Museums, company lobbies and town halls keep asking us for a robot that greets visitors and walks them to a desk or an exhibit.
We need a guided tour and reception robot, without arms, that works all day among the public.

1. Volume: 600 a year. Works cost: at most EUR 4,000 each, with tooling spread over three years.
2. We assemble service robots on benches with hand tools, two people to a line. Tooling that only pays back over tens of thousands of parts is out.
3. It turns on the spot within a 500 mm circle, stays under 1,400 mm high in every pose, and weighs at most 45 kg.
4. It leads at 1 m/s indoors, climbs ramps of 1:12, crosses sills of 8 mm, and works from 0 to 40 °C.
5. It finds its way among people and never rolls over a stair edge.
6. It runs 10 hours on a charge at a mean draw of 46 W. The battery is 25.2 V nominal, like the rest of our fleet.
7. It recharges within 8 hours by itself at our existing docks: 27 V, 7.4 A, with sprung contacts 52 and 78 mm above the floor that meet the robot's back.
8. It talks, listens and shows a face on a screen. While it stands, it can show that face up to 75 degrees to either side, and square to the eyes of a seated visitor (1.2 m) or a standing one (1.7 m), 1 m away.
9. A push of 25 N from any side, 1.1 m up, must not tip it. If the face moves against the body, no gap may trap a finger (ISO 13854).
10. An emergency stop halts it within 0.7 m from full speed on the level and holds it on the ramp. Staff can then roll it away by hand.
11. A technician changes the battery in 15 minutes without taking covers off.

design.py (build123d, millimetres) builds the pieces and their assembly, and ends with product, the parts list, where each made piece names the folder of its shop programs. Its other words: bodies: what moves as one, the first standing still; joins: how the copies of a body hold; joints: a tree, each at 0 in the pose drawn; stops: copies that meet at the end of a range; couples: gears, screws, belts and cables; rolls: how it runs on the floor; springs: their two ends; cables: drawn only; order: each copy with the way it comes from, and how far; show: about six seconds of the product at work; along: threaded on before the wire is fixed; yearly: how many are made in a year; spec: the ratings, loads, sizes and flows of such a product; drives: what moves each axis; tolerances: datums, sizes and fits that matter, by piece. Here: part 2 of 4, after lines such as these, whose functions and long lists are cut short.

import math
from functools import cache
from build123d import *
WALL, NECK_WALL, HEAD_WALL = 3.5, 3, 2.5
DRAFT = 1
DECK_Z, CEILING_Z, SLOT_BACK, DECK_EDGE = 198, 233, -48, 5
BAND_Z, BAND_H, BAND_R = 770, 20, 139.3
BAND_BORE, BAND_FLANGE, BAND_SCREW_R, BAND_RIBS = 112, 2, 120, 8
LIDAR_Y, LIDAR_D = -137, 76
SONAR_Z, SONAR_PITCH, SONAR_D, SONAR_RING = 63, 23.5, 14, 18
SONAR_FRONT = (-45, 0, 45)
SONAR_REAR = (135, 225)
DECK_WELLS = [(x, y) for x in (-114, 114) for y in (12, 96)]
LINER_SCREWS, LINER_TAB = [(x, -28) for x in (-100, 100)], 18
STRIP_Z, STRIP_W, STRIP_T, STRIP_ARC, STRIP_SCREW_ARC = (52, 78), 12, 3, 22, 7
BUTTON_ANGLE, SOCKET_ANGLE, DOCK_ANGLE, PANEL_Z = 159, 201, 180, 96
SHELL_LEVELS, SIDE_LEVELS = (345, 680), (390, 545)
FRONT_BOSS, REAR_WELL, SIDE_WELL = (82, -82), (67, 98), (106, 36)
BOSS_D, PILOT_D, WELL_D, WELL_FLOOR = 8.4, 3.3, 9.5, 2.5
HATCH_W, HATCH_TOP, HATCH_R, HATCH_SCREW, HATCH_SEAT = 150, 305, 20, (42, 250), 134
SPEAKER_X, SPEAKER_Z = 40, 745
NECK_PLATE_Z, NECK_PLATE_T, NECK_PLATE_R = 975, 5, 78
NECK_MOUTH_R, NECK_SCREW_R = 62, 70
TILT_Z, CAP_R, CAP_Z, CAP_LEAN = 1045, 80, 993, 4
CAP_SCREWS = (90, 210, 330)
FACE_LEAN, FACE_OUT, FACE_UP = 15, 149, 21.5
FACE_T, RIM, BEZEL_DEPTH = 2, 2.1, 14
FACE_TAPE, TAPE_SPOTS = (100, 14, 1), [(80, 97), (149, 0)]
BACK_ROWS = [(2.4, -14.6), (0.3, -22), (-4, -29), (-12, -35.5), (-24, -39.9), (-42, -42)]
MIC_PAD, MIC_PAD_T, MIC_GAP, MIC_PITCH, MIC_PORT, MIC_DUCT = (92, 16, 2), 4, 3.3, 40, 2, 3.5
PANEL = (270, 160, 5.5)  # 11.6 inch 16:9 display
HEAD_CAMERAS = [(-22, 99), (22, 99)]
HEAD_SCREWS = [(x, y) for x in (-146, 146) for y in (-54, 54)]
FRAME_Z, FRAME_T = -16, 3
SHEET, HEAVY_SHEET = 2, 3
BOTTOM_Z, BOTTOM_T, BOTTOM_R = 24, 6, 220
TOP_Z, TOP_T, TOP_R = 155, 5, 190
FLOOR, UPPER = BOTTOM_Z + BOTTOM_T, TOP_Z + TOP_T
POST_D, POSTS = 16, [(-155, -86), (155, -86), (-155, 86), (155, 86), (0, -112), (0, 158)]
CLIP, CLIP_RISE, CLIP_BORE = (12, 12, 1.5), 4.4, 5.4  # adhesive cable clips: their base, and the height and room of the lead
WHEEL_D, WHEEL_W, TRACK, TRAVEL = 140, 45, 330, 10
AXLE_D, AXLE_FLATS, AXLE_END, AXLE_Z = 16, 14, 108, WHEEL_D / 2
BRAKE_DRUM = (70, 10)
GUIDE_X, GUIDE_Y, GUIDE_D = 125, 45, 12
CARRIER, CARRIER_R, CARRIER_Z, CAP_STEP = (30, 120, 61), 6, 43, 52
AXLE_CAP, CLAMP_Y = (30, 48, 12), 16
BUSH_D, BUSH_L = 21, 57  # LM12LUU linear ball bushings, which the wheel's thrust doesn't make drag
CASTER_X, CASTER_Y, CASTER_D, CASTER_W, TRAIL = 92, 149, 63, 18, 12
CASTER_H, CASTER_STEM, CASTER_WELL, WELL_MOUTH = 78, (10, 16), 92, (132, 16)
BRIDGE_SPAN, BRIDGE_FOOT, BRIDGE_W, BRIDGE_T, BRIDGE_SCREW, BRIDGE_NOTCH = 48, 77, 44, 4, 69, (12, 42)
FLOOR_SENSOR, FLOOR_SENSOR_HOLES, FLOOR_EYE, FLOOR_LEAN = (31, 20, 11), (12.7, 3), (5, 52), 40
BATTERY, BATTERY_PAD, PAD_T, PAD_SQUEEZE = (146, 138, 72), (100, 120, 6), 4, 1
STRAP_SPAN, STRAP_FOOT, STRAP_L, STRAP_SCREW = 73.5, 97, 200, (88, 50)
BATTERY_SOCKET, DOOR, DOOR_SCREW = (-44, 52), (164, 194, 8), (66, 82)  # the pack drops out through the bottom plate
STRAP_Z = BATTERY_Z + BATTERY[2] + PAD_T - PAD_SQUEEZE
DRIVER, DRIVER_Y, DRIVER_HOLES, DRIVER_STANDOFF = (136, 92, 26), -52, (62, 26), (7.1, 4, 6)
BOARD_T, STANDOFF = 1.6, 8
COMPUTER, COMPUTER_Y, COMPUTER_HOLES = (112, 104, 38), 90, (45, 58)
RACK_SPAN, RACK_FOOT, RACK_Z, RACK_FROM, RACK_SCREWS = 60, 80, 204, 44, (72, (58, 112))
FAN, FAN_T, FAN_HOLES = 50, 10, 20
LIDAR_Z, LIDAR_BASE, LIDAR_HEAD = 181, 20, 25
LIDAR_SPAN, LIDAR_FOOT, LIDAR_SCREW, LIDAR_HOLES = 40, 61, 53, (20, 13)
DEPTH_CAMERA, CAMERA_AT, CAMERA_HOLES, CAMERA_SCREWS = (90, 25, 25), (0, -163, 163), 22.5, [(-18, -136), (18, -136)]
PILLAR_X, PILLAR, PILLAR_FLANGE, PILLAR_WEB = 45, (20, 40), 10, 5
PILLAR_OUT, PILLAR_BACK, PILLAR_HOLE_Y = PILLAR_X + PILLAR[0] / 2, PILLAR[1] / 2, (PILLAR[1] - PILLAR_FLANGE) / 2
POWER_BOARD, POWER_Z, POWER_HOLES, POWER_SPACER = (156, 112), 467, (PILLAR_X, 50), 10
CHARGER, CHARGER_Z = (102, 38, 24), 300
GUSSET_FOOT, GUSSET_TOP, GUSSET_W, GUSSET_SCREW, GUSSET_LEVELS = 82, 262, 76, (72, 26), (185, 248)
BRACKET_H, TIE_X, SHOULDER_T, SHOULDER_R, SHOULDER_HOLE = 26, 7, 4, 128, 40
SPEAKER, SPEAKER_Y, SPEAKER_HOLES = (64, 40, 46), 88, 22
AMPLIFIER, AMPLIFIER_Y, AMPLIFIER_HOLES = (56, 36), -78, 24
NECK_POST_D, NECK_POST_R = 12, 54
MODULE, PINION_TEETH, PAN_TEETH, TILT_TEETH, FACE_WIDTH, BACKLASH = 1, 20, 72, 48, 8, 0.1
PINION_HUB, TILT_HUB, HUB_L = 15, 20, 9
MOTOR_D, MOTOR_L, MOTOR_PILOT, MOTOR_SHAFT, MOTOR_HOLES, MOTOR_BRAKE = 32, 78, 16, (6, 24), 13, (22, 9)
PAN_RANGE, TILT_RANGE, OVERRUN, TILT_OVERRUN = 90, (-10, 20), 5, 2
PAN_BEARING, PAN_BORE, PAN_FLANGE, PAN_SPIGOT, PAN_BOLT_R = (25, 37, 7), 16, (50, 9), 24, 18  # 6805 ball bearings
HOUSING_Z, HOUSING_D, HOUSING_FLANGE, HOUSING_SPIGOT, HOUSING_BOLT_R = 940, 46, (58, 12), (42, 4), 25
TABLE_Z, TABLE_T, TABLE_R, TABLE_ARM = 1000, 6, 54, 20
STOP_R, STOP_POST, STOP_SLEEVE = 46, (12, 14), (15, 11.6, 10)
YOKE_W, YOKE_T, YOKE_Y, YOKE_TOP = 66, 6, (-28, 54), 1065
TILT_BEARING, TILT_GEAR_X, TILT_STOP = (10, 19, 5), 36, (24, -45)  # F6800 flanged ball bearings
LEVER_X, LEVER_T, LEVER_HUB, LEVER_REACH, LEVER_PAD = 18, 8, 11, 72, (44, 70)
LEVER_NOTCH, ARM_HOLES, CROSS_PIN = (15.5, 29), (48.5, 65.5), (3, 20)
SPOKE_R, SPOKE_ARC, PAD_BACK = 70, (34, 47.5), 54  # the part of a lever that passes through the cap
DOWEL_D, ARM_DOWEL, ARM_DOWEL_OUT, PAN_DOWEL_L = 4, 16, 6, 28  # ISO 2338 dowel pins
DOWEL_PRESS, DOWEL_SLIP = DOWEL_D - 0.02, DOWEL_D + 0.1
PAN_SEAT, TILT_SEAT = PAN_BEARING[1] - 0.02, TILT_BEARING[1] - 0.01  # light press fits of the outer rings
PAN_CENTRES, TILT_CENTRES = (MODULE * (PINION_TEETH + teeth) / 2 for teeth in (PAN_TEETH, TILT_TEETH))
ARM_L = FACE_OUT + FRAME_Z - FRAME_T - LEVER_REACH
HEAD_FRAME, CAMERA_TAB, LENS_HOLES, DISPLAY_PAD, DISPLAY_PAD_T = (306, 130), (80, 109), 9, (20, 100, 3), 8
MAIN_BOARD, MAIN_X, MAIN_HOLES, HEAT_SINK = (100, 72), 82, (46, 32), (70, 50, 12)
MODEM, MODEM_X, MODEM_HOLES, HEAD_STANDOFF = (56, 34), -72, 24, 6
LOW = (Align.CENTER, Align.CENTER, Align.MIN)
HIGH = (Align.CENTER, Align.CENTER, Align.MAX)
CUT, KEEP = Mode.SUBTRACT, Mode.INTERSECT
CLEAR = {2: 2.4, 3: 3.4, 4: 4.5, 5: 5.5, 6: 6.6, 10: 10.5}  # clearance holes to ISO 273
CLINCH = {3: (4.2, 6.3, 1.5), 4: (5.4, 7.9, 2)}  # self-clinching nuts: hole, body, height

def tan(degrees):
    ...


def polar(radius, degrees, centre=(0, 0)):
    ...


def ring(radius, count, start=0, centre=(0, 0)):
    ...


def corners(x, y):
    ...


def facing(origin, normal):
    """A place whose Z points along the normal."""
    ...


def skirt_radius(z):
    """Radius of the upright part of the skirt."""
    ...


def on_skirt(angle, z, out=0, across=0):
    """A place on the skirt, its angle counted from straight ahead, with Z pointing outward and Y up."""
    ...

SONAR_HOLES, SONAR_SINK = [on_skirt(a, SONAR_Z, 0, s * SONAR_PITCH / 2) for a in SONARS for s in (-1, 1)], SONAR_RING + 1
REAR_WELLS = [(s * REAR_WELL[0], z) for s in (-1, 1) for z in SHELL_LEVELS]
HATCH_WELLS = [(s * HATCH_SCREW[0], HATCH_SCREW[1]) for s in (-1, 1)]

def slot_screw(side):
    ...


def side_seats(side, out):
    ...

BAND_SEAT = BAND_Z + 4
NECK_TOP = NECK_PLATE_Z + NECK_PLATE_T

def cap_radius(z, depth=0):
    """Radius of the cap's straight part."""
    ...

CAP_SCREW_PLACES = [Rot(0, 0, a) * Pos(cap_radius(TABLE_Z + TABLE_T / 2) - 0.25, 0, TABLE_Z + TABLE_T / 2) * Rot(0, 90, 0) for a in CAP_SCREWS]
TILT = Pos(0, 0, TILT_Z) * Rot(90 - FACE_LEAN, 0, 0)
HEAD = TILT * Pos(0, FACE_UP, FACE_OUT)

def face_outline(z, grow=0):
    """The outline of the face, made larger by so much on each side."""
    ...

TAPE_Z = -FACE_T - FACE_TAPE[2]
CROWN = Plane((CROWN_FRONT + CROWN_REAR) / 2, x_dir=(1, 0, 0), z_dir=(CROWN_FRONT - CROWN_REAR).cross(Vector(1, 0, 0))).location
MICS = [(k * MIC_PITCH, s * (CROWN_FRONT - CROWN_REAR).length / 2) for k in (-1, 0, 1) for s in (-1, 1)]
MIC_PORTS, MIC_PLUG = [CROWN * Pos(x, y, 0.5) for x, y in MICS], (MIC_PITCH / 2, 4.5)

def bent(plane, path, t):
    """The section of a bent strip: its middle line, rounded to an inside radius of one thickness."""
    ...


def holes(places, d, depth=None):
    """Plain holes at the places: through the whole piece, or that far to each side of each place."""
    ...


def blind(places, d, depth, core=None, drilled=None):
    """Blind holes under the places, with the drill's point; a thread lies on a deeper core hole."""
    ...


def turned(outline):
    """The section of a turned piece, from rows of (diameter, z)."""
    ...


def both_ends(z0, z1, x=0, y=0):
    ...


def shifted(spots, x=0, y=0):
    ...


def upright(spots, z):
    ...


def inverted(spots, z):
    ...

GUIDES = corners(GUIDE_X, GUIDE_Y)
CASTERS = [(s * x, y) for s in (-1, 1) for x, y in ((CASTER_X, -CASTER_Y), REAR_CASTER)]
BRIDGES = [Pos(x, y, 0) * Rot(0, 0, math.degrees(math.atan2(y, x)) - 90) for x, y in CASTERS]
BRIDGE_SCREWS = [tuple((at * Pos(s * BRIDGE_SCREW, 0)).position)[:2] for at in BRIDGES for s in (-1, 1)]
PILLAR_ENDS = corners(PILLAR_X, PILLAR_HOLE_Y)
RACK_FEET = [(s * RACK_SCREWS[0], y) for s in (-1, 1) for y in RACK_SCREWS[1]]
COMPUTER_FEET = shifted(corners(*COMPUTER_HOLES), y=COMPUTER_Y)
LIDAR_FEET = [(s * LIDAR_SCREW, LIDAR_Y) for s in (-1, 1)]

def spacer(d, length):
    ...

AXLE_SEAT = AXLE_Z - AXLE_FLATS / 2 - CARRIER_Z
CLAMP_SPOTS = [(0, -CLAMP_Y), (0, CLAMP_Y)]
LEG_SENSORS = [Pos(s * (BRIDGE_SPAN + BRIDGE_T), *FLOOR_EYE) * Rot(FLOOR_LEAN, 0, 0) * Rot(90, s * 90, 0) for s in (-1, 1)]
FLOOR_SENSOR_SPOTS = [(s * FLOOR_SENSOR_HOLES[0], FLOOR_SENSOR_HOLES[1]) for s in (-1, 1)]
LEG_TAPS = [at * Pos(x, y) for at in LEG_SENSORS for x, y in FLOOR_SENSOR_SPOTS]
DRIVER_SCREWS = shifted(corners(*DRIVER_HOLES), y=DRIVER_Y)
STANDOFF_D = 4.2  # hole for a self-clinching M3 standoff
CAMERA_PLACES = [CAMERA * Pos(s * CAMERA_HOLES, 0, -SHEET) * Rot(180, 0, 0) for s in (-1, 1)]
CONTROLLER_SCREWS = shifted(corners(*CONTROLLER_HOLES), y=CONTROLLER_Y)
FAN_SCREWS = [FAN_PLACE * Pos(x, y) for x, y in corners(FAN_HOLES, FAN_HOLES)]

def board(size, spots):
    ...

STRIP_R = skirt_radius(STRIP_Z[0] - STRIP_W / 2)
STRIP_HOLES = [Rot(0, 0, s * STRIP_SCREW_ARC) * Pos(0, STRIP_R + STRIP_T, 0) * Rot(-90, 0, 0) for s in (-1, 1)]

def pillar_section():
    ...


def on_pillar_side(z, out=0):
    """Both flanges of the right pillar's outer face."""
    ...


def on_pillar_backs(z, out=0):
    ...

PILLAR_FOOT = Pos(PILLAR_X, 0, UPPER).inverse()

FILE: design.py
POWER_LEVELS = (POWER_Z - POWER_HOLES[1], POWER_Z + POWER_HOLES[1])
PILLAR_SIDE_TAPS = [PILLAR_FOOT * at for z in GUSSET_LEVELS + SHELL_LEVELS for at in on_pillar_side(z)]
PILLAR_TAPS = [([end for s in (-1, 1) for end in both_ends(0, BAND_Z - UPPER, y=s * PILLAR_HOLE_Y)], (5, 14, 4.2, 17)),
               *(([PILLAR_FOOT * on_pillar_backs(z)[1] for z in levels], thread) for levels, thread in
                 ((SIDE_LEVELS, (5, 9.5, 4.2, 11)), ([CHARGER_Z], (4, 8.5, 3.3, 10)), (POWER_LEVELS, (3, 7.5, 2.5, 9))))]


def make_pillar():
    with BuildPart() as p:
        extrude(pillar_section(), BAND_Z - UPPER)
        holes(PILLAR_SIDE_TAPS, 5)
        for places, thread in PILLAR_TAPS:
            blind(places, *thread)
    return p.part


def make_gusset():
    x, z, w = PILLAR_OUT + HEAVY_SHEET / 2, UPPER + HEAVY_SHEET / 2, GUSSET_W / 2
    with BuildPart() as p:
        extrude(bent(Plane.XZ, [(x, GUSSET_TOP), (x, z), (GUSSET_FOOT, z)], HEAVY_SHEET), w, both=True)
        with BuildSketch(Plane.YZ):
            Polygon((-w, UPPER), (w, UPPER), (w, UPPER + 20), (PILLAR_BACK + 3, GUSSET_TOP), (-PILLAR_BACK - 3, GUSSET_TOP), (-w, UPPER + 20), align=None)
        extrude(amount=GUSSET_FOOT, mode=KEEP)
        holes(corners(*GUSSET_SCREW)[2:], CLEAR[5])
        holes([at for level in GUSSET_LEVELS for at in on_pillar_side(level)], CLEAR[5], 5)
    return p.part


REAR_NUT = Pos(REAR_WELL[0], REAR_WELL[1] - SHEET, 0) * Rot(90, 0, 0)


def make_shell_bracket():
    x, front, rear = PILLAR_OUT + SHEET / 2, FRONT_BOSS[1] + SHEET / 2, REAR_WELL[1] - SHEET / 2
    with BuildPart() as p:
        extrude(bent(Plane.XY, [(FRONT_BOSS[0] + 8, front), (x, front), (x, rear), (REAR_WELL[0] + 7, rear)], SHEET), BRACKET_H / 2, both=True)
        holes(on_pillar_side(0), CLEAR[5], 5)
        holes([Pos(*FRONT_BOSS) * Rot(90, 0, 0)], CLEAR[5], 5)
        holes([REAR_NUT], CLINCH[4][0], 5)
    return p.part


SIDE_NUTS = [Pos(s * (SIDE_WELL[0] - SHEET), SIDE_WELL[1]) * Rot(0, -s * 90, 0) for s in (-1, 1)]


def make_cross_bracket():
    x, y, end = SIDE_WELL[0] - SHEET / 2, PILLAR_BACK + SHEET / 2, SIDE_WELL[1] + 8
    with BuildPart() as p:
        extrude(bent(Plane.XY, [(-x, end), (-x, y), (x, y), (x, end)], SHEET), BRACKET_H / 2, both=True)
        holes(on_pillar_backs(0), CLEAR[5], 5)
        holes(SIDE_NUTS, CLINCH[4][0], 5)
        # Holes for the tie of the harness
        holes([Pos(s * TIE_X, y) * Rot(90, 0, 0) for s in (-1, 1)], 6, 5)
    return p.part


NECK_POSTS = ring(NECK_POST_R, 4, 45)
SPEAKER_SCREWS = [(s * SPEAKER_X + k * SPEAKER_HOLES, SPEAKER_Y - 8) for s in (-1, 1) for k in (-1, 1)]
AMPLIFIER_SCREWS = [(s * AMPLIFIER_HOLES, AMPLIFIER_Y) for s in (-1, 1)]
SHOULDER_TAPS = {4: ring(BAND_SCREW_R, 4, 45), 3: AMPLIFIER_SCREWS}


def make_shoulder_plate():
    with BuildPart() as p:
        Cylinder(SHOULDER_R, SHOULDER_T, align=LOW)
        holes([(0, 0)], SHOULDER_HOLE)
        holes(PILLAR_ENDS, CLEAR[5])
        holes(NECK_POSTS, CLEAR[6])
        holes(SPEAKER_SCREWS, CLEAR[4])
        for d, spots in SHOULDER_TAPS.items():
            holes(spots, d)
    return p.part


def make_neck_post():
    return spacer(NECK_POST_D, NECK_PLATE_Z - BAND_SEAT)


# ---------------------------------------------------------------- Pan and tilt

HOUSING_SCREWS, PAN_BOLTS, PAN_DOWEL = ring(HOUSING_BOLT_R, 4, 45), ring(PAN_BOLT_R, 4, 45), (0, PAN_BOLT_R)
MOTOR_SCREWS = ring(MOTOR_HOLES, 4, 45)
STOP_ANGLE = PAN_RANGE + OVERRUN + 2 * math.degrees(math.asin((STOP_SLEEVE[0] + STOP_POST[0]) / 4 / STOP_R))
PAN_STOPS, TABLE_STOP = [polar(STOP_R, 270 + s * STOP_ANGLE) for s in (-1, 1)], (0, -STOP_R)
NECK_TAPS = ring(NECK_SCREW_R, 4)
HOUSING_L = NECK_PLATE_Z + HOUSING_SPIGOT[1] - HOUSING_Z
HOUSING_THREAD = (3, 7, 2.5, 9)
GEAR_Z = TABLE_Z - FACE_WIDTH
YOKE_Z = TABLE_Z + TABLE_T


def make_neck_plate():
    with BuildPart() as p:
        Cylinder(NECK_PLATE_R, NECK_PLATE_T, align=LOW)
        holes([(0, 0)], HOUSING_SPIGOT[0])
        holes([(0, PAN_CENTRES)], MOTOR_PILOT)
        holes(HOUSING_SCREWS + shifted(MOTOR_SCREWS, y=PAN_CENTRES), CLEAR[3])
        holes(NECK_POSTS + PAN_STOPS, CLEAR[6])
        holes(NECK_TAPS, 4)
    return p.part


def make_stop_post():
    with BuildPart() as p:
        Cylinder(STOP_POST[0] / 2, STOP_POST[1], align=LOW)
        chamfer(p.edges().filter_by(GeomType.CIRCLE), 0.5)
        holes([(0, 0)], 6)
    return p.part


HOUSING_SEAT = HOUSING_L - HOUSING_SPIGOT[1]
HOUSING_OUTSIDE = [(HOUSING_D - 1, 0), (HOUSING_D, 0.5), (HOUSING_D, HOUSING_SEAT - HOUSING_FLANGE[1]), (HOUSING_FLANGE[0] - 1, HOUSING_SEAT - HOUSING_FLANGE[1]),
                   (HOUSING_FLANGE[0], HOUSING_SEAT - HOUSING_FLANGE[1] + 0.5), (HOUSING_FLANGE[0], HOUSING_SEAT - 0.5), (HOUSING_FLANGE[0] - 1, HOUSING_SEAT),
                   (HOUSING_SPIGOT[0] - 0.05, HOUSING_SEAT), (HOUSING_SPIGOT[0] - 0.05, HOUSING_L - 0.5), (HOUSING_SPIGOT[0] - 1.05, HOUSING_L)]
HOUSING_INSIDE = [(PAN_BEARING[1] + 1, HOUSING_L), (PAN_SEAT, HOUSING_L - 0.5), (PAN_SEAT, HOUSING_L - PAN_BEARING[2]), (34, HOUSING_L - PAN_BEARING[2]),
                  (34, PAN_BEARING[2]), (PAN_SEAT, PAN_BEARING[2]), (PAN_SEAT, 0.5), (PAN_BEARING[1] + 1, 0)]


def make_pan_housing():
    with BuildPart() as p:
        revolve(turned(HOUSING_OUTSIDE + HOUSING_INSIDE), Axis.Z)
        blind(upright(HOUSING_SCREWS, HOUSING_SEAT), *HOUSING_THREAD)
    return p.part


# The pan shaft is measured from the underside of its lower bearing; the groove takes a DIN 471 ring
RING_GROOVE = (23.9, -1.55, -0.25)
SHAFT_FLANGE = (GEAR_Z - PAN_FLANGE[1] - HOUSING_Z, GEAR_Z - HOUSING_Z)
SHAFT_TOP = YOKE_Z + YOKE_T - 1 - HOUSING_Z
SHAFT_OUTSIDE = [(PAN_BEARING[0] - 1.6, -5), (PAN_BEARING[0], -4.2), (PAN_BEARING[0], HOUSING_L), (28.5, HOUSING_L), (28.5, SHAFT_FLANGE[0]),
                 (PAN_FLANGE[0] - 1, SHAFT_FLANGE[0]), (PAN_FLANGE[0], SHAFT_FLANGE[0] + 0.5), (PAN_FLANGE[0], SHAFT_FLANGE[1] - 0.5), (PAN_FLANGE[0] - 1, SHAFT_FLANGE[1]),
                 (PAN_SPIGOT - 0.05, SHAFT_FLANGE[1]), (PAN_SPIGOT - 0.05, SHAFT_TOP - 0.6), (PAN_SPIGOT - 1.25, SHAFT_TOP)]
SHAFT_INSIDE = [(PAN_BORE + 2, SHAFT_TOP), (PAN_BORE, SHAFT_TOP - 1), (PAN_BORE, -4), (PAN_BORE + 2, -5)]


def make_pan_shaft():
    d, z0, z1 = RING_GROOVE
    with BuildPart() as p:
        revolve(turned(SHAFT_OUTSIDE + SHAFT_INSIDE), Axis.Z)
        revolve(turned([(d, z0), (30, z0), (30, z1), (d, z1)]), Axis.Z, mode=CUT)
        holes(PAN_BOLTS, 4)
        holes([PAN_DOWEL], DOWEL_PRESS)
    return p.part


def spur(teeth):
    """An involute spur gear of 20 degrees, with a tooth on +X."""
    pitch = MODULE * teeth / 2
    base, root, tip = pitch * math.cos(math.radians(20)), pitch - 1.25 * MODULE, pitch + MODULE
    involute = lambda r: math.sqrt(max(r * r / base ** 2 - 1, 0)) - math.acos(min(base / r, 1))
    half = lambda r: math.degrees((math.pi * MODULE / 2 - BACKLASH) / (2 * pitch) + involute(pitch) - involute(r))
    radii, edges = (root, pitch - 0.2 * MODULE, tip), []
    for k in range(teeth):
        rise, fall = ([polar(r, 360 * k / teeth + s * half(r)) for r in radii] for s in (-1, 1))
        edges += [Edge.make_three_point_arc(*rise), Edge.make_line(rise[2], fall[2]), Edge.make_three_point_arc(*fall[::-1]),
                  Edge.make_line(fall[0], polar(root, 360 * (k + 1) / teeth - half(root)))]
    return Face(Wire(edges))


def make_pan_gear():
    with BuildPart() as p:
        extrude(spur(PAN_TEETH), FACE_WIDTH, dir=(0, 0, 1))
        holes([(0, 0)], PAN_SPIGOT)
        holes(PAN_BOLTS, CLEAR[4])
        holes([PAN_DOWEL], DOWEL_SLIP)
    return p.part


HUB_MIDDLE = FACE_WIDTH + HUB_L / 2
GEAR_BOSS = (12.5, TILT_GEAR_X - YOKE_W / 2 - 1.4)


def make_pinion():
    with BuildPart() as p:
        extrude(spur(PINION_TEETH), FACE_WIDTH, dir=(0, 0, 1))
        Cylinder(PINION_HUB / 2, FACE_WIDTH + HUB_L, align=LOW)
        holes([(0, 0)], MOTOR_SHAFT[0])
        holes([Pos(PINION_HUB / 2, 0, HUB_MIDDLE) * Rot(0, 90, 0)], 4, PINION_HUB / 2)
    return p.part


def make_tilt_gear():
    with BuildPart() as p:
        extrude(spur(TILT_TEETH), FACE_WIDTH, dir=(0, 0, 1))
        Cylinder(TILT_HUB / 2, FACE_WIDTH + HUB_L, align=LOW)
        Cylinder(GEAR_BOSS[0] / 2, GEAR_BOSS[1], align=HIGH)
        holes([(0, 0)], TILT_BEARING[0])
        holes([Pos(0, 0, HUB_MIDDLE) * Rot(0, 90, 0)], CROSS_PIN[0])
    return p.part


TABLE_REACH = cap_radius(TABLE_Z + TABLE_T, NECK_WALL) - 0.05
TABLE_TAPS = [Rot(0, 0, a) * Pos(TABLE_REACH, 0, TABLE_T / 2) * Rot(0, 90, 0) for a in CAP_SCREWS]
TABLE_THREAD = (3, 9, 2.5, 11)


def make_turntable():
    with BuildPart() as p:
        with BuildSketch() as s:
            Circle(TABLE_R)
            with Locations(*[Rot(0, 0, a) for a in CAP_SCREWS]):
                Rectangle(CAP_R + 5, TABLE_ARM, align=(Align.MIN, Align.CENTER))
            Circle(TABLE_REACH, mode=KEEP)
            fillet([v for v in s.vertices() if abs(math.hypot(v.X, v.Y) - TABLE_R) < 0.01 and abs(v.Y) > 1], 6)
        extrude(amount=TABLE_T)
        holes([(0, 0)], PAN_SPIGOT)
        holes(PAN_BOLTS, CLEAR[4])
        holes([PAN_DOWEL], DOWEL_SLIP)
        holes([TABLE_STOP], CLEAR[6])
        blind(TABLE_TAPS, *TABLE_THREAD)
    return p.part


def on_cheek(side, y, z):
    """A place on the outside of one cheek of the yoke, measured from the tilt axis."""
    return Pos(side * YOKE_W / 2, y, TILT_Z - YOKE_Z + z) * Rot(0, side * 90, 0)


TILT_STOPS = [on_cheek(s, *polar(TILT_STOP[0], 180 - TILT_STOP[1])) for s in (-1, 1)]
CHEEK_HOLES = [(on_cheek(1, TILT_CENTRES, 0), MOTOR_PILOT), (on_cheek(-1, TILT_CENTRES, 0), MOTOR_D + 1),
               *((on_cheek(1, TILT_CENTRES + y, z), CLEAR[3]) for y, z in MOTOR_SCREWS)]


def make_yoke():
    with BuildPart() as p:
        with BuildSketch(Plane.XZ.offset(-YOKE_Y[0])):
            Rectangle(YOKE_W, YOKE_TOP - YOKE_Z, align=(Align.CENTER, Align.MIN))
            with Locations((0, YOKE_T)):
                Rectangle(YOKE_W - 2 * YOKE_T, YOKE_TOP - YOKE_Z, align=(Align.CENTER, Align.MIN), mode=CUT)
        extrude(amount=YOKE_Y[0] - YOKE_Y[1])
        holes([(0, 0)], PAN_SPIGOT)
        holes(PAN_BOLTS, CLEAR[4])
        holes([PAN_DOWEL], DOWEL_SLIP)
        holes([on_cheek(1, 0, 0)], TILT_SEAT)
        for place, d in CHEEK_HOLES:
            holes([place], d, YOKE_T + 1)
        with Locations(*TILT_STOPS):
            CounterSinkHole(CLEAR[6] / 2, 6.75, depth=YOKE_T + 1, counter_sink_angle=90)
    return p.part


SHAFT_HEAD, SHAFT_END = -YOKE_W / 2 - 1, TILT_GEAR_X + FACE_WIDTH + HUB_L + 1
PIN_SPOTS = (-LEVER_X, LEVER_X, TILT_GEAR_X + HUB_MIDDLE)
TILT_SHAFT = [(GEAR_BOSS[0] - 1, SHAFT_HEAD - 3), (GEAR_BOSS[0], SHAFT_HEAD - 2.5), (GEAR_BOSS[0], SHAFT_HEAD), (TILT_BEARING[0] - 0.01, SHAFT_HEAD),
              (TILT_BEARING[0] - 0.01, SHAFT_END - 0.6), (TILT_BEARING[0] - 1.21, SHAFT_END)]


def make_tilt_shaft():
    with BuildPart() as p:
        revolve(turned([(0, SHAFT_HEAD - 3), *TILT_SHAFT, (0, SHAFT_END)]), Axis.Z)
        holes([Pos(0, 0, z) * Rot(0, 90, 0) for z in PIN_SPOTS], CROSS_PIN[0])
    return p.part


LEVER_TAPS = [Pos(LEVER_REACH, v, LEVER_T / 2) * Rot(0, 90, 0) for v in ARM_HOLES]
LEVER_THREAD = (4, 11, 3.3, 14)
ARM_MIDDLE, DOWEL_DEPTH = sum(LEVER_PAD) / 2, ARM_DOWEL - ARM_DOWEL_OUT
LEVER_DOWEL = Pos(LEVER_REACH, ARM_MIDDLE, LEVER_T / 2) * Rot(0, 90, 0)
LEVER_PIN = Pos(0, LEVER_HUB, LEVER_T / 2) * Rot(-90, 0, 0)

def make_tilt_lever():
    """X runs out to the face and Y up it. The two sides of the notch are the stops; the spoke leaves the cap under the hood."""
    (r, at), (root, tip), (low, high), hub, (under, over) = TILT_STOP, LEVER_NOTCH, LEVER_PAD, LEVER_HUB, SPOKE_ARC
    spread = math.degrees(math.asin(STOP_SLEEVE[0] / 2 / r)) + TILT_OVERRUN
    down, up = at - FACE_LEAN + spread - TILT_RANGE[0], at - FACE_LEAN - spread - TILT_RANGE[1]
    with BuildPart() as p:
        with BuildSketch() as s:
            Polygon((PAD_BACK, high), (PAD_BACK, PAD_BACK * tan(over)), (hub / tan(over), hub), (-hub, hub), (-hub, -8), polar(tip, up - 22), polar(tip, up), polar(root, up),
                    polar(root, down), polar(tip + 6, down), polar(SPOKE_R, under), (low / tan(under), low), (LEVER_REACH, low), (LEVER_REACH, high), align=None)
            fillet(s.vertices().sort_by_distance((-hub, hub))[0], 7)
            fillet(s.vertices().filter_by(lambda v: 0 < v.X < LEVER_REACH - 1 and v.Y > 0), 4)
            fillet(s.vertices().filter_by(lambda v: v.Y < -5), 1.5)
        extrude(amount=LEVER_T)
        holes([(0, 0)], TILT_BEARING[0])
        holes([LEVER_PIN], CROSS_PIN[0], 40)
        blind(LEVER_TAPS, *LEVER_THREAD)
        blind([LEVER_DOWEL], DOWEL_SLIP, ARM_DOWEL_OUT + 2)
    return p.part


ARM_SPOTS, ARM_DOWELS = [(0, v) for v in ARM_HOLES], both_ends(0, ARM_L, y=ARM_MIDDLE)


def make_head_arm():
    with BuildPart() as p:
        with Locations((0, ARM_MIDDLE)):
            Box(LEVER_T, LEVER_PAD[1] - LEVER_PAD[0], ARM_L, align=LOW)
        holes(ARM_SPOTS, CLEAR[4])
        blind(ARM_DOWELS, DOWEL_PRESS, DOWEL_DEPTH + 1)
    return p.part


ARM_SCREWS = [(s * LEVER_X, v - FACE_UP) for s in (-1, 1) for v in ARM_HOLES]
MAIN_SCREWS = shifted(corners(*MAIN_HOLES), MAIN_X)
MODEM_SCREWS = [(MODEM_X + s * MODEM_HOLES, 0) for s in (-1, 1)]
LENS_SCREWS = [(x + s * LENS_HOLES, y) for x, y in HEAD_CAMERAS for s in (-1, 1)]
DISPLAY_LEAD = (MAIN_X, -52)
FRAME_DOWELS, FRAME_DOWEL_D = [(s * LEVER_X, ARM_MIDDLE - FACE_UP) for s in (-1, 1)], DOWEL_D + 0.2


def make_head_frame():
    with BuildPart() as p:
        with BuildSketch():
            RectangleRounded(*HEAD_FRAME, 8)
            RectangleRounded(*CAMERA_TAB, 5, align=(Align.CENTER, Align.MIN))
            with Locations(DISPLAY_LEAD):
                SlotOverall(34, 12, mode=CUT)
            with Locations((MODEM_X, -42), (MODEM_X, 42)):
                SlotOverall(90, 22, mode=CUT)
            # A slot and a hole take the dowels of the two arms
            with Locations(FRAME_DOWELS[1]):
                SlotOverall(DOWEL_D + 2, FRAME_DOWEL_D, mode=CUT)
        extrude(amount=FRAME_T)
        holes(FRAME_DOWELS[:1], FRAME_DOWEL_D)
        holes(HEAD_SCREWS, CLEAR[3])
        holes(ARM_SCREWS, CLEAR[4])
        holes(MAIN_SCREWS + MODEM_SCREWS, STANDOFF_D)
        holes(HEAD_CAMERAS, 8)
        holes(LENS_SCREWS, 2)
    return p.part


def make_display_pad():
    with BuildPart() as p:
        with BuildSketch():
            RectangleRounded(*DISPLAY_PAD)
        extrude(amount=DISPLAY_PAD_T)
    return p.part


def make_microphone_gasket():
    """It is sticky on both faces, and joins each microphone to its own port."""
    with BuildPart() as p:
        with BuildSketch():
            RectangleRounded(*MIC_PAD)
        extrude(amount=MIC_PAD_T)
        holes(MICS, MIC_DUCT)
    return p.part


# ---------------------------------------------------------------- Bought parts

HEADS = {"ISO4762": {4: (7, 4), 5: (8.5, 5), 6: (10, 6)}, "ISO7380": {3: (5.7, 1.65), 4: (7.6, 2.2), 5: (9.5, 2.75), 6: (10.5, 3.3)},
         "ISO10642": {3: (6.72, 1.86), 4: (8.96, 2.48), 6: (13.44, 3.72)}, "ISO7045": {2: (4, 1.6)}, "TAPPING": {2.9: (5.5, 2.4), 4.2: (8, 3.5)}}


@cache
def screw(kind, d, length):
    head, high = HEADS[kind][d]
    tip = [(0, -length), (0.2 * d, -length), (d, 0.8 * d - length)] if kind == "TAPPING" else [(0, -length), (0.8 * d, -length), (d, 0.1 * d - length)]
    if kind == "ISO10642":
        top, high = [(d, -high), (head, 0), (0, 0)], 0
    elif kind == "ISO4762":
        top = [(d, 0), (head, 0), (head, 0.9 * high), (0.9 * head, high), (0, high)]
    else:
        top = [(d, 0), (head, 0), (head, 0.2 * high), (0.85 * head, 0.55 * high), (0.55 * head, high), (0, high)]
    with BuildPart() as p:
        revolve(turned(tip + top), Axis.Z)
        with BuildSketch(Plane.XY.offset(high)):
            RegularPolygon(0.36 * d, 6)
        extrude(amount=-0.35 * d, mode=CUT)
    return p.part


def nut(across, bore, high):
    with BuildPart() as p:
        with BuildSketch():
            RegularPolygon(across / 2, 6, major_radius=False)
            Circle(bore / 2, mode=CUT)
        extrude(amount=high)
    return p.part


def spring_pin(d, length):
    """As it sits in its hole, which has closed the slit."""
    with BuildPart() as p:
        Cylinder(d / 2 + 0.02, length, align=LOW)
        chamfer(p.edges().filter_by(GeomType.CIRCLE), 0.1 * d)
        holes([(0, 0)], 0.6 * d)
    return p.part


def clinch_nut(d):
    shank, body, high = CLINCH[d]
    with BuildPart() as p:
        revolve(turned([(d, -0.9), (shank, -0.9), (shank, 0), (body, 0), (body, high), (d, high)]), Axis.Z)
    return p.part


TERMINAL_T, TERMINAL_BARREL = 0.8, (0, 7, 8)


def ring_terminal():
    x, y, high = TERMINAL_BARREL
    with BuildPart() as p:
        with BuildSketch():
            Circle(3)
            Rectangle(3, y, align=(Align.CENTER, Align.MIN))
            Circle(1.6, mode=CUT)
        extrude(amount=TERMINAL_T)
        with Locations((x, y)):
            Cylinder(1.9, high, align=LOW)
    return p.part


def cable_tie():
    """Round the harness and the web of a cross bracket, whose back lies on y = 0."""
    with BuildPart() as p:
        with BuildSketch():
            with Locations((0, -3.1)):
                RectangleRounded(2 * TIE_X - 2.4, 8.2, 1.2)
                Rectangle(2 * TIE_X - 4.4, 6.2, mode=CUT)
        extrude(amount=1.75, both=True)
        with Locations((0, 2.5)):
            Box(6, 4, 6)
    return p.part


def cable_clip():
    """It sticks on z = 0 and holds a lead that runs along Y."""
    with BuildPart() as p:
        with BuildSketch(Plane.XZ):
            with Locations((0, CLIP_RISE)):
                Circle(CLIP_BORE / 2 + 1)
                Circle(CLIP_BORE / 2, mode=CUT)
                Rectangle(CLIP_BORE, 1.2, align=(Align.MIN, Align.CENTER), mode=CUT)
        extrude(amount=3, both=True)
        Box(*CLIP, align=LOW)
    return p.part


def linear_bushing():
    """The balls that close its bore onto the guide are left out."""
    with BuildPart() as p:
        Cylinder(BUSH_D / 2, BUSH_L, align=LOW)
        holes([(0, 0)], GUIDE_D + 0.06)
        chamfer(p.edges().filter_by(GeomType.CIRCLE), 0.5)
    return p.part


def set_screw():
    with BuildPart() as p:
        revolve(turned([(0, -5), (3.1, -5), (4, -4.5), (4, 0), (0, 0)]), Axis.Z)
    return p.part


def dowel(length):
    with BuildPart() as p:
        Cylinder(DOWEL_D / 2, length, align=LOW)
        chamfer(p.edges().filter_by(GeomType.CIRCLE), 0.4)
    return p.part


def board_spacer():
    with BuildPart() as p:
        add(nut(5.5, 3, POWER_SPACER))
        Cylinder(1.5, 3, align=LOW)
        Cylinder(1.5, 6, align=HIGH)
    return p.part


def grommet(width, height, radius, t):
    """Rubber edging in a hole of that size, through a plate that stands on z = 0."""
    with BuildPart() as p:
        for z, high, more in ((-1.5, 1.5, 2), (0, t, 0), (t, 1.5, 2)):
            with BuildSketch(Plane.XY.offset(z)):
                for grow, mode in ((more, Mode.ADD), (-1.5, CUT)):
                    if width == height:
                        Circle(radius + grow, mode=mode)
                    else:
                        RectangleRounded(width + 2 * grow, height + 2 * grow, radius + grow, mode=mode)
            extrude(amount=high)
    return p.part


def retaining_ring():
    with BuildPart() as p:
        with BuildSketch():
            with Locations((0, 0.5)):
                Circle(RING_GROOVE[0] / 2 + 2.5)
            with Locations((-3.2, -14), (3.2, -14)):
                Circle(2.3)
                Circle(1, mode=CUT)
            Circle(RING_GROOVE[0] / 2, mode=CUT)
            Rectangle(2, 20, align=(Align.CENTER, Align.MAX), mode=CUT)
        extrude(amount=1.2)
    return p.part


def tilt_bearing_outer():
    _, outer, wide = TILT_BEARING
    with BuildPart() as p:
        revolve(turned([(13.1, 1 - wide), (outer, 1 - wide), (outer, 0), (outer + 2, 0), (outer + 2, 1), (13.1, 1)]), Axis.Z)
    return p.part


BRAKE_D, BRAKE_END = BRAKE_DRUM[0] - 8, WHEEL_W / 2 + BRAKE_DRUM[1] - 3


def hub_stator():
    """Z runs outward along the axle from the middle of the wheel. The brake's magnet sits on the outer end."""
    end, boss = AXLE_END - TRACK / 2, GUIDE_X + CARRIER[0] / 2 - TRACK / 2
    with BuildPart() as p:
        revolve(turned([(0, end), (AXLE_D - 1, end), (AXLE_D, end + 0.5), (AXLE_D, boss), (28, boss), (28, -14), (104, -14), (104, 14), (BRAKE_D, 14),
                        (BRAKE_D, BRAKE_END), (0, BRAKE_END)]), Axis.Z)
        with Locations(*[(s * (AXLE_FLATS / 2 + 2), 0, boss) for s in (-1, 1)]):
            Box(4, 20, 40, align=HIGH, mode=CUT)
    return p.part


def hub_wheel():
    w = WHEEL_W / 2
    with BuildPart() as p:
        Cylinder(WHEEL_D / 2, WHEEL_W)
        fillet(p.edges().filter_by(GeomType.CIRCLE), 8)
        for s in (-1, 1):
            revolve(turned([(48, s * w), (54, s * (w - 3)), (108, s * (w - 3)), (112, s * w)][::s]), Axis.Z, mode=CUT)
        Cylinder(BRAKE_DRUM[0] / 2, w + BRAKE_DRUM[1], align=LOW)
        revolve(turned([(0, -w), (28.1, -w), (28.1, -15), (105, -15), (105, 15), (BRAKE_D + 0.1, 15), (BRAKE_D + 0.1, BRAKE_END + 0.1), (0, BRAKE_END + 0.1)]), Axis.Z, mode=CUT)
        for z in (-8, 8):
            revolve(turned([(WHEEL_D - 4, z - 1), (WHEEL_D + 1, z - 1.5), (WHEEL_D + 1, z + 1.5), (WHEEL_D - 4, z + 1)]), Axis.Z, mode=CUT)
    return p.part


CASTER_RACE = 2.5


def caster_stem():
    under, (d, length) = CASTER_H - CASTER_RACE, CASTER_STEM
    with BuildPart() as p:
        revolve(turned([(0, under - 9.1), (14, under - 9.1), (14, under - 7.6), (8, under - 7.6), (8, under), (d, under), (d, CASTER_H + length - 1), (d - 2, CASTER_H + length),
                        (0, CASTER_H + length)]), Axis.Z)
        with BuildSketch(Plane.XY.offset(under)):
            RegularPolygon(15, 6, major_radius=False)
        extrude(amount=CASTER_RACE)
    return p.part


def caster_fork():
    under, axle = CASTER_H - CASTER_RACE - 0.05, (-TRAIL, CASTER_D / 2)
    with BuildPart() as p:
        revolve(turned([(8.1, under - 7.5), (32, under - 7.5), (32, under - 2), (28, under), (8.1, under)]), Axis.Z)
        for s in (-1, 1):
            with BuildSketch(Plane.YZ.offset(s * (CASTER_W / 2 + 0.2))):
                Polygon((-11, under - 7), (axle[0] - 6, axle[1]), (axle[0] + 5, axle[1] - 3), (11, under - 12), (11, under - 7), align=None)
                with Locations(axle):
                    Circle(6.5)
            extrude(amount=2 * s)
        with Locations(Pos(0, *axle) * Rot(0, 90, 0)):
            Cylinder(3, CASTER_W + 7)
    return p.part


def caster_wheel():
    with BuildPart() as p:
        Cylinder(CASTER_D / 2, CASTER_W)
        fillet(p.edges().filter_by(GeomType.CIRCLE), 4)
        holes([(0, 0)], 6.1)
    return p.part


def case(size, radius=4, taps=(), d=3):
    """The case of a bought unit, standing on z = 0, with the tapped holes in its underside."""
    with BuildPart() as p:
        with BuildSketch():
            RectangleRounded(*size[:2], radius)
        extrude(amount=size[2])
        if taps:
            holes(taps, d, 7)
    return p.part


SOCKET_DEPTH = 4


def battery():
    with BuildPart() as p:
        add(case(BATTERY, 6))
        with Locations((BATTERY_SOCKET[0], BATTERY[1] / 2, BATTERY_SOCKET[1])):
            Box(16, 2 * SOCKET_DEPTH, 9, mode=CUT)
    return p.part


def finned(x, y, z, width, length, height, count):
    with Locations((x, y, z)):
        with GridLocations(width / count, 0, count, 1):
            Box(1.6, length, height, align=LOW)


def wheel_driver():
    with BuildPart() as p:
        add(case((*DRIVER[:2], 3)))
        add(case((DRIVER[0] - 24, DRIVER[1] - 28, DRIVER[2] - 6), 2))
        finned(0, 0, DRIVER[2] - 6, DRIVER[0] - 28, DRIVER[1] - 32, 6, 12)
        with Locations((0, 7 - DRIVER[1] / 2), (0, DRIVER[1] / 2 - 7)):
            Box(DRIVER[0] - 30, 12, 13, align=LOW)
        holes(corners(*DRIVER_HOLES), CLEAR[4])
    return p.part


def charger():
    with BuildPart() as p:
        add(case((*CHARGER[:2], 3)))
        add(case((CHARGER[0] - 26, *CHARGER[1:]), 2))
        holes([(-PILLAR_X, 0), (PILLAR_X, 0)], CLEAR[4])
    return p.part


def computer():
    with BuildPart() as p:
        add(case((*COMPUTER[:2], COMPUTER[2] - 6), 6))
        with Locations(*corners(*COMPUTER_HOLES)):
            Box(10, 13, 3, align=LOW)
        finned(0, 0, COMPUTER[2] - 6, COMPUTER[0] - 10, COMPUTER[1] - 10, 6, 12)
        holes(corners(*COMPUTER_HOLES), CLEAR[4])
    return p.part


def fan():
    with BuildPart() as p:
        add(case((FAN, FAN, FAN_T)))
        holes([(0, 0)], FAN - 3)
        Cylinder(10, FAN_T, align=LOW)
        with Locations((0, 0, FAN_T / 2)):
            with PolarLocations(16.5, 7):
                Box(15.5, 9, 1, rotation=(35, 0, 0))
        holes(corners(FAN_HOLES, FAN_HOLES), CLEAR[3])
    return p.part


def lidar_base():
    with BuildPart() as p:
        revolve(turned([(0, 0), (LIDAR_D, 0), (LIDAR_D, LIDAR_BASE - 1), (LIDAR_D - 2, LIDAR_BASE), (30, LIDAR_BASE), (30, LIDAR_BASE + 6), (36, LIDAR_BASE + 6),
                        (36, LIDAR_BASE + 9), (0, LIDAR_BASE + 9)]), Axis.Z)
        holes(corners(*LIDAR_HOLES), 3, 7)
    return p.part


def lidar_head():
    with BuildPart() as p:
        revolve(turned([(30.1, 0.1), (LIDAR_D - 3, 0.1), (LIDAR_D - 3, 2), (LIDAR_D - 5, 4), (LIDAR_D - 6, LIDAR_HEAD - 9), (LIDAR_D - 9, LIDAR_HEAD - 3), (LIDAR_D - 16, LIDAR_HEAD),
                        (0, LIDAR_HEAD), (0, 9.1), (36.1, 9.1), (36.1, 5.9), (30.1, 5.9)]), Axis.Z)
        # The windows of its receiver and its laser
        for angle, width in ((-4, 30), (48, 16)):
            with BuildSketch(Plane(Rot(0, 0, angle) * Pos(0, -30, 13) * Rot(90, 0, 0))):
                SlotOverall(width, 10)
            extrude(amount=10, mode=CUT)
    return p.part


def depth_camera():
    with BuildPart() as p:
        add(case(DEPTH_CAMERA, 11, [(-CAMERA_HOLES, 0), (CAMERA_HOLES, 0)]))
        holes(upright([(-25, 0), (0, 0), (25, 0)], DEPTH_CAMERA[2]), 9, 1.5)
    return p.part


SONAR_BACK, SONAR_SEAT, SONAR_FACE = -14, -4.9, -0.6


def sonar():
    with BuildPart() as p:
        with Locations((0, 0, SONAR_BACK)):
            add(case((46, 22, SONAR_SEAT - SONAR_BACK), 3))
        with Locations((-SONAR_PITCH / 2, 0), (SONAR_PITCH / 2, 0)):
            add(Solid.revolve(turned([(0, -6), (SONAR_D, -6), (SONAR_D, SONAR_FACE), (SONAR_D - 1, SONAR_FACE), (9, -2), (0, -2.3)]).face(), 360, Axis.Z))
    return p.part


def sensor_sleeve():
    """Screwed onto a transducer from outside, its sunk flange draws the sensor against the skirt."""
    rim, neck = (SONAR_RING - SONAR_SINK) / 2, (SONAR_D + 2 - SONAR_SINK) / 2
    with BuildPart() as p:
        revolve(turned([(SONAR_D, SONAR_SEAT + 0.4), (SONAR_D + 2, SONAR_SEAT + 0.4), (SONAR_D + 2, neck), (SONAR_RING, rim), (SONAR_RING - 0.6, -0.2), (SONAR_D, -0.2)]), Axis.Z)
    return p.part


def floor_sensor():
    """It lies on z = 0 and looks along -Y."""
    with BuildPart() as p:
        with Locations((0, FLOOR_SENSOR[1] / 2)):
            add(case(FLOOR_SENSOR, 1.5))
        with Locations((0, 0, FLOOR_SENSOR[2] / 2)):
            Box(16, 1, 7, mode=CUT)
        holes(FLOOR_SENSOR_SPOTS, 3.2)
    return p.part


def face_glass():
    with BuildPart() as p:
        extrude(face_outline(-FACE_T), FACE_T, dir=(0, 0, 1))
    return p.part


def panel_part(thread, flange, deep):
    """A panel switch or socket: its flange on z = 0 and its threaded barrel below."""
    with BuildPart() as p:
        revolve(turned([(0, -deep), (thread - 3, -deep), (thread - 3, -14), (thread, -14), (thread, 0), (flange, 0), (flange - 1, 1.6), (thread - 3, 1.6), (thread - 3, 0.8), (0, 0.8)]), Axis.Z)
    return p.part


def stop_button():
    with BuildPart() as p:
        revolve(turned([(0, -36), (20, -36), (20, -16), (22, -16), (22, 0), (29, 0), (28, 4), (16, 4), (16, 10), (38, 10), (40, 13), (38, 18), (24, 22), (0, 23)]), Axis.Z)
    return p.part


def speaker():
    """Hangs from z = 0 and sounds toward +Y."""
    with BuildPart() as p:
        with Locations(Rot(180, 0, 0)):
            add(case(SPEAKER, 4, [(-SPEAKER_HOLES, 8), (SPEAKER_HOLES, 8)], 4))
        with Locations(Pos(0, SPEAKER[1] / 2, SPEAKER_Z - BAND_Z) * Rot(-90, 0, 0)):
            Cone(6, 18, 6, align=HIGH, mode=CUT)
    return p.part


def module(size, spots, chips):
    """A bought circuit board with its larger parts, each as (x, y, width, length, height)."""
    with BuildPart() as p:
        add(board(size, spots))
        for x, y, *chip in chips:
            with Locations((x, y, BOARD_T)):
                Box(*chip, align=LOW)
    return p.part


def heat_sink():
    with BuildPart() as p:
        Box(*HEAT_SINK[:2], 2, align=LOW)
        finned(0, 0, 2, HEAT_SINK[0] + 4, HEAT_SINK[1], HEAT_SINK[2] - 2, 11)
    return p.part


def amplifier():
    with BuildPart() as p:
        with Locations((0, 0, 4)):
            add(module(AMPLIFIER, [(-AMPLIFIER_HOLES, 0), (AMPLIFIER_HOLES, 0)], [(0, -5, 22, 18, 9), (0, 13, 40, 8, 8)]))
        with Locations((-AMPLIFIER_HOLES, 0), (AMPLIFIER_HOLES, 0)):
            Cylinder(3, 4, align=LOW)
        holes([(-AMPLIFIER_HOLES, 0), (AMPLIFIER_HOLES, 0)], 3.2)
    return p.part


def microphone_ring():
    """A flattened ring of six, which listen through the board."""
    with BuildPart() as p:
        Box(*MIC_PAD[:2], BOARD_T, align=HIGH)
        with Locations(*upright(MICS, -BOARD_T)):
            Box(3.8, 3, 1, align=HIGH)
        with Locations((*MIC_PLUG, -BOARD_T)):
            Box(12, 6, 4, align=HIGH)
    return p.part


def head_camera():
    with BuildPart() as p:
        Box(2 * LENS_HOLES + 6, 14, BOARD_T, align=LOW)
        Box(10, 10, 7, align=LOW)
        Cylinder(4, -FACE_T - 0.5 - FRAME_Z, align=LOW)
        holes([(-LENS_HOLES, 0), (LENS_HOLES, 0)], 2.2)
    return p.part


def motor_case():
    with BuildPart() as p:
        revolve(turned([(0, -MOTOR_L), (MOTOR_D - 2, -MOTOR_L), (MOTOR_D - 2, -30), (MOTOR_D, -30), (MOTOR_D, 0), (MOTOR_PILOT - 0.04, 0), (MOTOR_PILOT - 0.04, 2),
                        (6.1, 2), (6.1, -8), (9.1, -8), (9.1, -11.1), (0, -11.1)]), Axis.Z)
        with Locations((0, 0, -MOTOR_L)):
            Cylinder(MOTOR_BRAKE[0] / 2, MOTOR_BRAKE[1], align=HIGH)
        holes(upright(MOTOR_SCREWS, -3.5), 3, 3.5)
    return p.part


def motor_shaft():
    d, length = MOTOR_SHAFT
    with BuildPart() as p:
        revolve(turned([(0, -11.05), (9, -11.05), (9, -8.05), (d - 0.01, -8.05), (d - 0.01, length - 0.4), (d - 0.8, length), (0, length)]), Axis.Z)
        with Locations((d / 2 + 0.5, 0, 6)):
            Box(2, d, length, align=LOW, mode=CUT)
    return p.part


# ---------------------------------------------------------------- Places

FLIP = Rot(180, 0, 0)
SIDES = (-1, 1)
WHEELS = [Pos(s * TRACK / 2, 0, AXLE_Z) * Rot(0, s * 90, 0) for s in SIDES]
CARRIERS = [Pos(s * GUIDE_X, 0, CARRIER_Z) * Rot(0, 0, 90 - 90 * s) for s in SIDES]
FLOOR_SENSORS = [bridge * at for bridge in BRIDGES for at in LEG_SENSORS]
CASTER_AXLES = [Pos(x, y - TRAIL, CASTER_D / 2) * Rot(0, 90, 0) for x, y in CASTERS]
DRIVER_Z, CONTROLLER_Z = STRAP_Z + DRIVER_STANDOFF[2], RACK_Z + STANDOFF
# Power board and charge regulator hang on the back of the column, where the rear shell lays their fuses and plugs open
POWER, REGULATOR = (Plane((0, PILLAR_BACK + out, z), x_dir=(-1, 0, 0), z_dir=(0, 1, 0)).location for out, z in ((POWER_SPACER, POWER_Z), (0, CHARGER_Z)))
POWER_SPACERS = [at for z in POWER_LEVELS for at in on_pillar_backs(z)]
DOOR_PLACE = Pos(0, 0, BOTTOM_Z) * FLIP
HALF_TURNS = [Rot(0, 180, 0), Rot(0, 0, 0)]
SHELL_BRACKETS = [Pos(0, 0, z) * turn for z in SHELL_LEVELS for turn in HALF_TURNS]
GUSSETS = [Rot(0, 0, 180), Rot(0, 0, 0)]
PILLAR_SEATS = [*(turn * at for z in GUSSET_LEVELS for turn in GUSSETS for at in on_pillar_side(z, HEAVY_SHEET)),
                *(place * at for place in SHELL_BRACKETS for at in on_pillar_side(0, SHEET)), *(at for z in SIDE_LEVELS for at in on_pillar_backs(z, SHEET))]
STRIPS = [Pos(0, skirt_radius(z - STRIP_W / 2) - STRIP_R, z) for z in STRIP_Z]
POWER_BUTTON, CHARGE_SOCKET, DOCK_RECEIVER = (on_skirt(angle, PANEL_Z, 0.17) for angle in (BUTTON_ANGLE, SOCKET_ANGLE, DOCK_ANGLE))

HALF_TOOTH = 180 / PINION_TEETH
TILT_AXLE = Pos(0, 0, TILT_Z) * Rot(-FACE_LEAN, 0, 0) * Rot(0, 90, 0)
MOTORS = [Pos(0, PAN_CENTRES, NECK_PLATE_Z), Pos(YOKE_W / 2 - YOKE_T, TILT_CENTRES, TILT_Z) * Rot(0, 90, 0)]
MOTOR_SHAFTS = [MOTORS[0] * Rot(0, 0, HALF_TOOTH), MOTORS[1] * Rot(0, 0, 180 + HALF_TOOTH)]
PINIONS = [MOTOR_SHAFTS[0] * Pos(0, 0, MOTOR_SHAFT[1]) * FLIP, MOTOR_SHAFTS[1] * Pos(0, 0, TILT_GEAR_X - YOKE_W / 2 + YOKE_T)]
LEVERS = [TILT * Pos(s * LEVER_X + LEVER_T / 2, 0, 0) * Rot(0, -90, 0) for s in SIDES]
CHEEKS = [Pos(0, 0, YOKE_Z) * on_cheek(s, 0, 0) for s in SIDES]
PAN_BEARINGS = upright([(0, 0)], HOUSING_Z) + upright([(0, 0)], HOUSING_Z + HOUSING_L - PAN_BEARING[2])
TILT_STOP_SEATS = [Pos(0, 0, YOKE_Z) * at for at in TILT_STOPS]
STOP_POSTS = upright(PAN_STOPS, NECK_TOP) + inverted([TABLE_STOP], TABLE_Z) + [at * Pos(0, 0, -YOKE_T) * FLIP for at in TILT_STOP_SEATS]
BOARD_SEAT, DISPLAY_Z = FRAME_Z - HEAD_STANDOFF, -FACE_T - PANEL[2]
ANTENNAS, ANTENNA_Z = [(-62, s * 36) for s in SIDES], BACK_ROWS[-1][1] + HEAD_WALL
ARMS = [TILT * Pos(s * LEVER_X, 0, LEVER_REACH) for s in SIDES]
ARM_PINS = [arm * end * Pos(0, 0, -DOWEL_DEPTH) for arm in ARMS for end in ARM_DOWELS]
TAPES = upright(corners(*TAPE_SPOTS[0]), TAPE_Z) + [Pos(s * TAPE_SPOTS[1][0], 0, TAPE_Z) * Rot(0, 0, 90) for s in SIDES]
MIC_SEAT = CROWN * Pos(0, 0, -HEAD_WALL - MIC_GAP)

# Cable clips keep the leads of the base off wheels and casters. The sensor bus crosses the wheels above the top plate
SONAR_PLUG, SONAR_LEAD_Z, DECK_CLIP, STRAP_CLIP, PLATE_CLIP = (14, 11, -10), 94, (132, 52), (68, 88), (100, 45)
PLUG_ANGLE = math.degrees(SONAR_PLUG[0] / (skirt_radius(SONAR_Z) + SONAR_PLUG[2]))
SIDE_LINKS = [(SONAR_REAR[1] + PLUG_ANGLE, SONAR_FRONT[0] - PLUG_ANGLE), (SONAR_FRONT[2] + PLUG_ANGLE, SONAR_REAR[0] - PLUG_ANGLE)]


def on_wall(angle, turn=0):
    """A clip inside the skirt, whose lead runs upward unless it is turned."""
    return on_skirt(angle, SONAR_LEAD_Z, -WALL - 0.09) * Rot(180 - DRAFT, 0, 0) * Rot(0, 0, turn)


CLIPS = {
    "Skirt-1": [*[on_wall(angle) for link in SIDE_LINKS for angle in link], *[on_wall(angle / 2, 90) for angle in SONAR_FRONT[::2]],
                *inverted(corners(*DECK_CLIP), DECK_Z - WALL)],
    "Battery strap-1": [Pos(s * (STRAP_SPAN + SHEET), k * STRAP_CLIP[0], STRAP_CLIP[1]) * Rot(0, s * 90, 0) for s in SIDES for k in SIDES],
    "Top plate-1": inverted(corners(*PLATE_CLIP)[1:], TOP_Z),
}
CLIP_PLACES = [(piece, at) for piece, places in CLIPS.items() for at in places]


def in_head(places):
    return [HEAD * at for at in places]


def proud(places, t):
    return [at * Pos(0, 0, t) for at in places]


# Where a screw clamps a moulding to metal, a wave washer takes up the creep
WASHER_T = 0.5
DECK_SEATS, BAND_SEATS = upright(DECK_WELLS, UPPER + WALL), upright(SHOULDER_TAPS[4], BAND_SEAT + BAND_FLANGE)
NECK_SEATS = upright(NECK_TAPS, NECK_TOP + NECK_WALL)
REAR_SEATS, HATCH_SEATS = ([facing((x, y + WELL_FLOOR, z), (0, 1, 0)) for x, z in spots] for spots, y in ((REAR_WELLS, REAR_WELL[1]), (HATCH_WELLS, HATCH_SEAT)))
SIDE_SEATS = [at for s in SIDES for at in side_seats(s, WELL_FLOOR)]

COVER_SEATS = BAND_SEATS + NECK_SEATS + REAR_SEATS + HATCH_SEATS + SIDE_SEATS

# Each screw by its job: standard, thread, length, and where its head bears
SCREWS = {
    "Post foot screw": ("ISO7380", 6, 16, inverted(POSTS, BOTTOM_Z)),
    "Guide foot screw": ("ISO7380", 6, 16, inverted(GUIDES, BOTTOM_Z)),
    "Top plate screw": ("ISO7380", 6, 16, upright(POSTS + GUIDES, UPPER)),
    "Axle clamp screw": ("ISO4762", 6, 25, [at * Pos(x, y, AXLE_SEAT + AXLE_FLATS + AXLE_CAP[2]) for at in CARRIERS for x, y in CLAMP_SPOTS]),
    "Bridge screw": ("ISO7380", 6, 10, upright(BRIDGE_SCREWS, FLOOR + BRIDGE_T)),
    "Strap screw": ("ISO7380", 5, 8, upright(corners(*STRAP_SCREW), FLOOR + SHEET)),
    "Door screw": ("ISO10642", 4, 8, inverted(corners(*DOOR_SCREW), BOTTOM_Z - HEAVY_SHEET)),
    "Driver screw": ("ISO7380", 4, 8, upright(DRIVER_SCREWS, DRIVER_Z + 3)),
    "Charger screw": ("ISO7380", 4, 10, on_pillar_backs(CHARGER_Z, 3)),
    "Floor sensor screw": ("ISO7380", 3, 16, proud([bridge * at for bridge in BRIDGES for at in LEG_TAPS], FLOOR_SENSOR[2])),
    "Power board screw": ("ISO7380", 3, 6, proud(POWER_SPACERS, POWER_SPACER + BOARD_T)),
    "Pillar foot screw": ("ISO7380", 5, 16, inverted(PILLAR_ENDS, TOP_Z)),
    "Gusset screw": ("ISO7380", 5, 8, upright(corners(*GUSSET_SCREW), UPPER + HEAVY_SHEET)),
    "Pillar screw": ("ISO7380", 5, 10, PILLAR_SEATS),
    "Computer screw": ("ISO7380", 4, 8, upright(COMPUTER_FEET, UPPER + 3)),
    "Bracket screw": ("ISO7380", 4, 6, upright(RACK_FEET + LIDAR_FEET, UPPER + SHEET) + inverted(CAMERA_SCREWS, TOP_Z - SHEET)),
    "Fan screw": ("ISO7380", 3, 14, proud(FAN_SCREWS, FAN_T)),
    "Controller screw": ("ISO7380", 3, 6, upright(CONTROLLER_SCREWS, CONTROLLER_Z + BOARD_T)),
    "Lidar screw": ("ISO7380", 3, 6, inverted(shifted(corners(*LIDAR_HOLES), y=LIDAR_Y), LIDAR_Z - SHEET)),
    "Depth camera screw": ("ISO7380", 3, 6, CAMERA_PLACES),
    "Strip screw": ("ISO10642", 3, 14, [at * hole for at in STRIPS for hole in STRIP_HOLES]),
    "Deck screw": ("ISO7380", 5, 10, proud(DECK_SEATS, WASHER_T)),
    "Liner screw": ("TAPPING", 4.2, 13, upright(LINER_SCREWS, DECK_Z + SHEET)),
    "Neck post foot screw": ("ISO7380", 6, 16, inverted(NECK_POSTS, BAND_Z)),
    "Speaker screw": ("ISO7380", 4, 8, upright(SPEAKER_SCREWS, BAND_SEAT)),
    "Amplifier screw": ("ISO7380", 3, 10, upright(AMPLIFIER_SCREWS, BAND_SEAT + 4 + BOARD_T)),
    "Shoulder screw": ("ISO7380", 5, 16, upright(PILLAR_ENDS, BAND_SEAT)),
    "Band screw": ("ISO7380", 4, 8, proud(BAND_SEATS, WASHER_T)),
    "Housing screw": ("ISO7380", 3, 10, upright(HOUSING_SCREWS, NECK_TOP)),
    "Pan motor screw": ("ISO7380", 3, 10, [MOTORS[0] * at for at in upright(MOTOR_SCREWS, NECK_PLATE_T)]),
    "Neck plate screw": ("ISO7380", 6, 16, upright(NECK_POSTS, NECK_TOP)),
    "Neck cover screw": ("ISO7380", 4, 8, proud(NECK_SEATS, WASHER_T)),
    "Pan stop screw": ("ISO7380", 6, 16, inverted(PAN_STOPS, NECK_PLATE_Z) + upright([TABLE_STOP], YOKE_Z)),
    "Tilt stop screw": ("ISO10642", 6, 16, TILT_STOP_SEATS),
    "Yoke screw": ("ISO4762", 4, 30, upright(PAN_BOLTS, YOKE_Z + YOKE_T)),
    "Tilt motor screw": ("ISO7380", 3, 10, [MOTORS[1] * at for at in upright(MOTOR_SCREWS, YOKE_T)]),
    "Cap screw": ("ISO10642", 3, 10, CAP_SCREW_PLACES),
    "Head board screw": ("ISO7380", 3, 6, in_head(inverted(MAIN_SCREWS + MODEM_SCREWS, BOARD_SEAT - BOARD_T))),
    "Head camera screw": ("ISO7045", 2, 4, in_head(upright(LENS_SCREWS, FRAME_Z + BOARD_T))),
    "Head arm screw": ("ISO4762", 4, 70, in_head(upright(ARM_SCREWS, FRAME_Z))),
    "Head screw": ("TAPPING", 2.9, 13, in_head(inverted(HEAD_SCREWS, FRAME_Z - FRAME_T - 2.2))),
    "Side cover screw": ("ISO7380", 4, 8, proud(SIDE_SEATS, WASHER_T)),
    "Slot end screw": ("ISO10642", 4, 8, [slot_screw(s) for s in SIDES]),
    "Front shell screw": ("TAPPING", 4.2, 13, [facing((s * FRONT_BOSS[0], FRONT_BOSS[1] + SHEET, z), (0, 1, 0)) for s in SIDES for z in SHELL_LEVELS]),
    "Rear shell screw": ("ISO7380", 4, 8, proud(REAR_SEATS, WASHER_T)),
    "Hatch screw": ("ISO7380", 4, 8, proud(HATCH_SEATS, WASHER_T)),
}
STRIP_BUSHES = [at * hole * Pos(0, 0, -STRIP_T) * FLIP for hole in STRIP_HOLES for at in STRIPS]
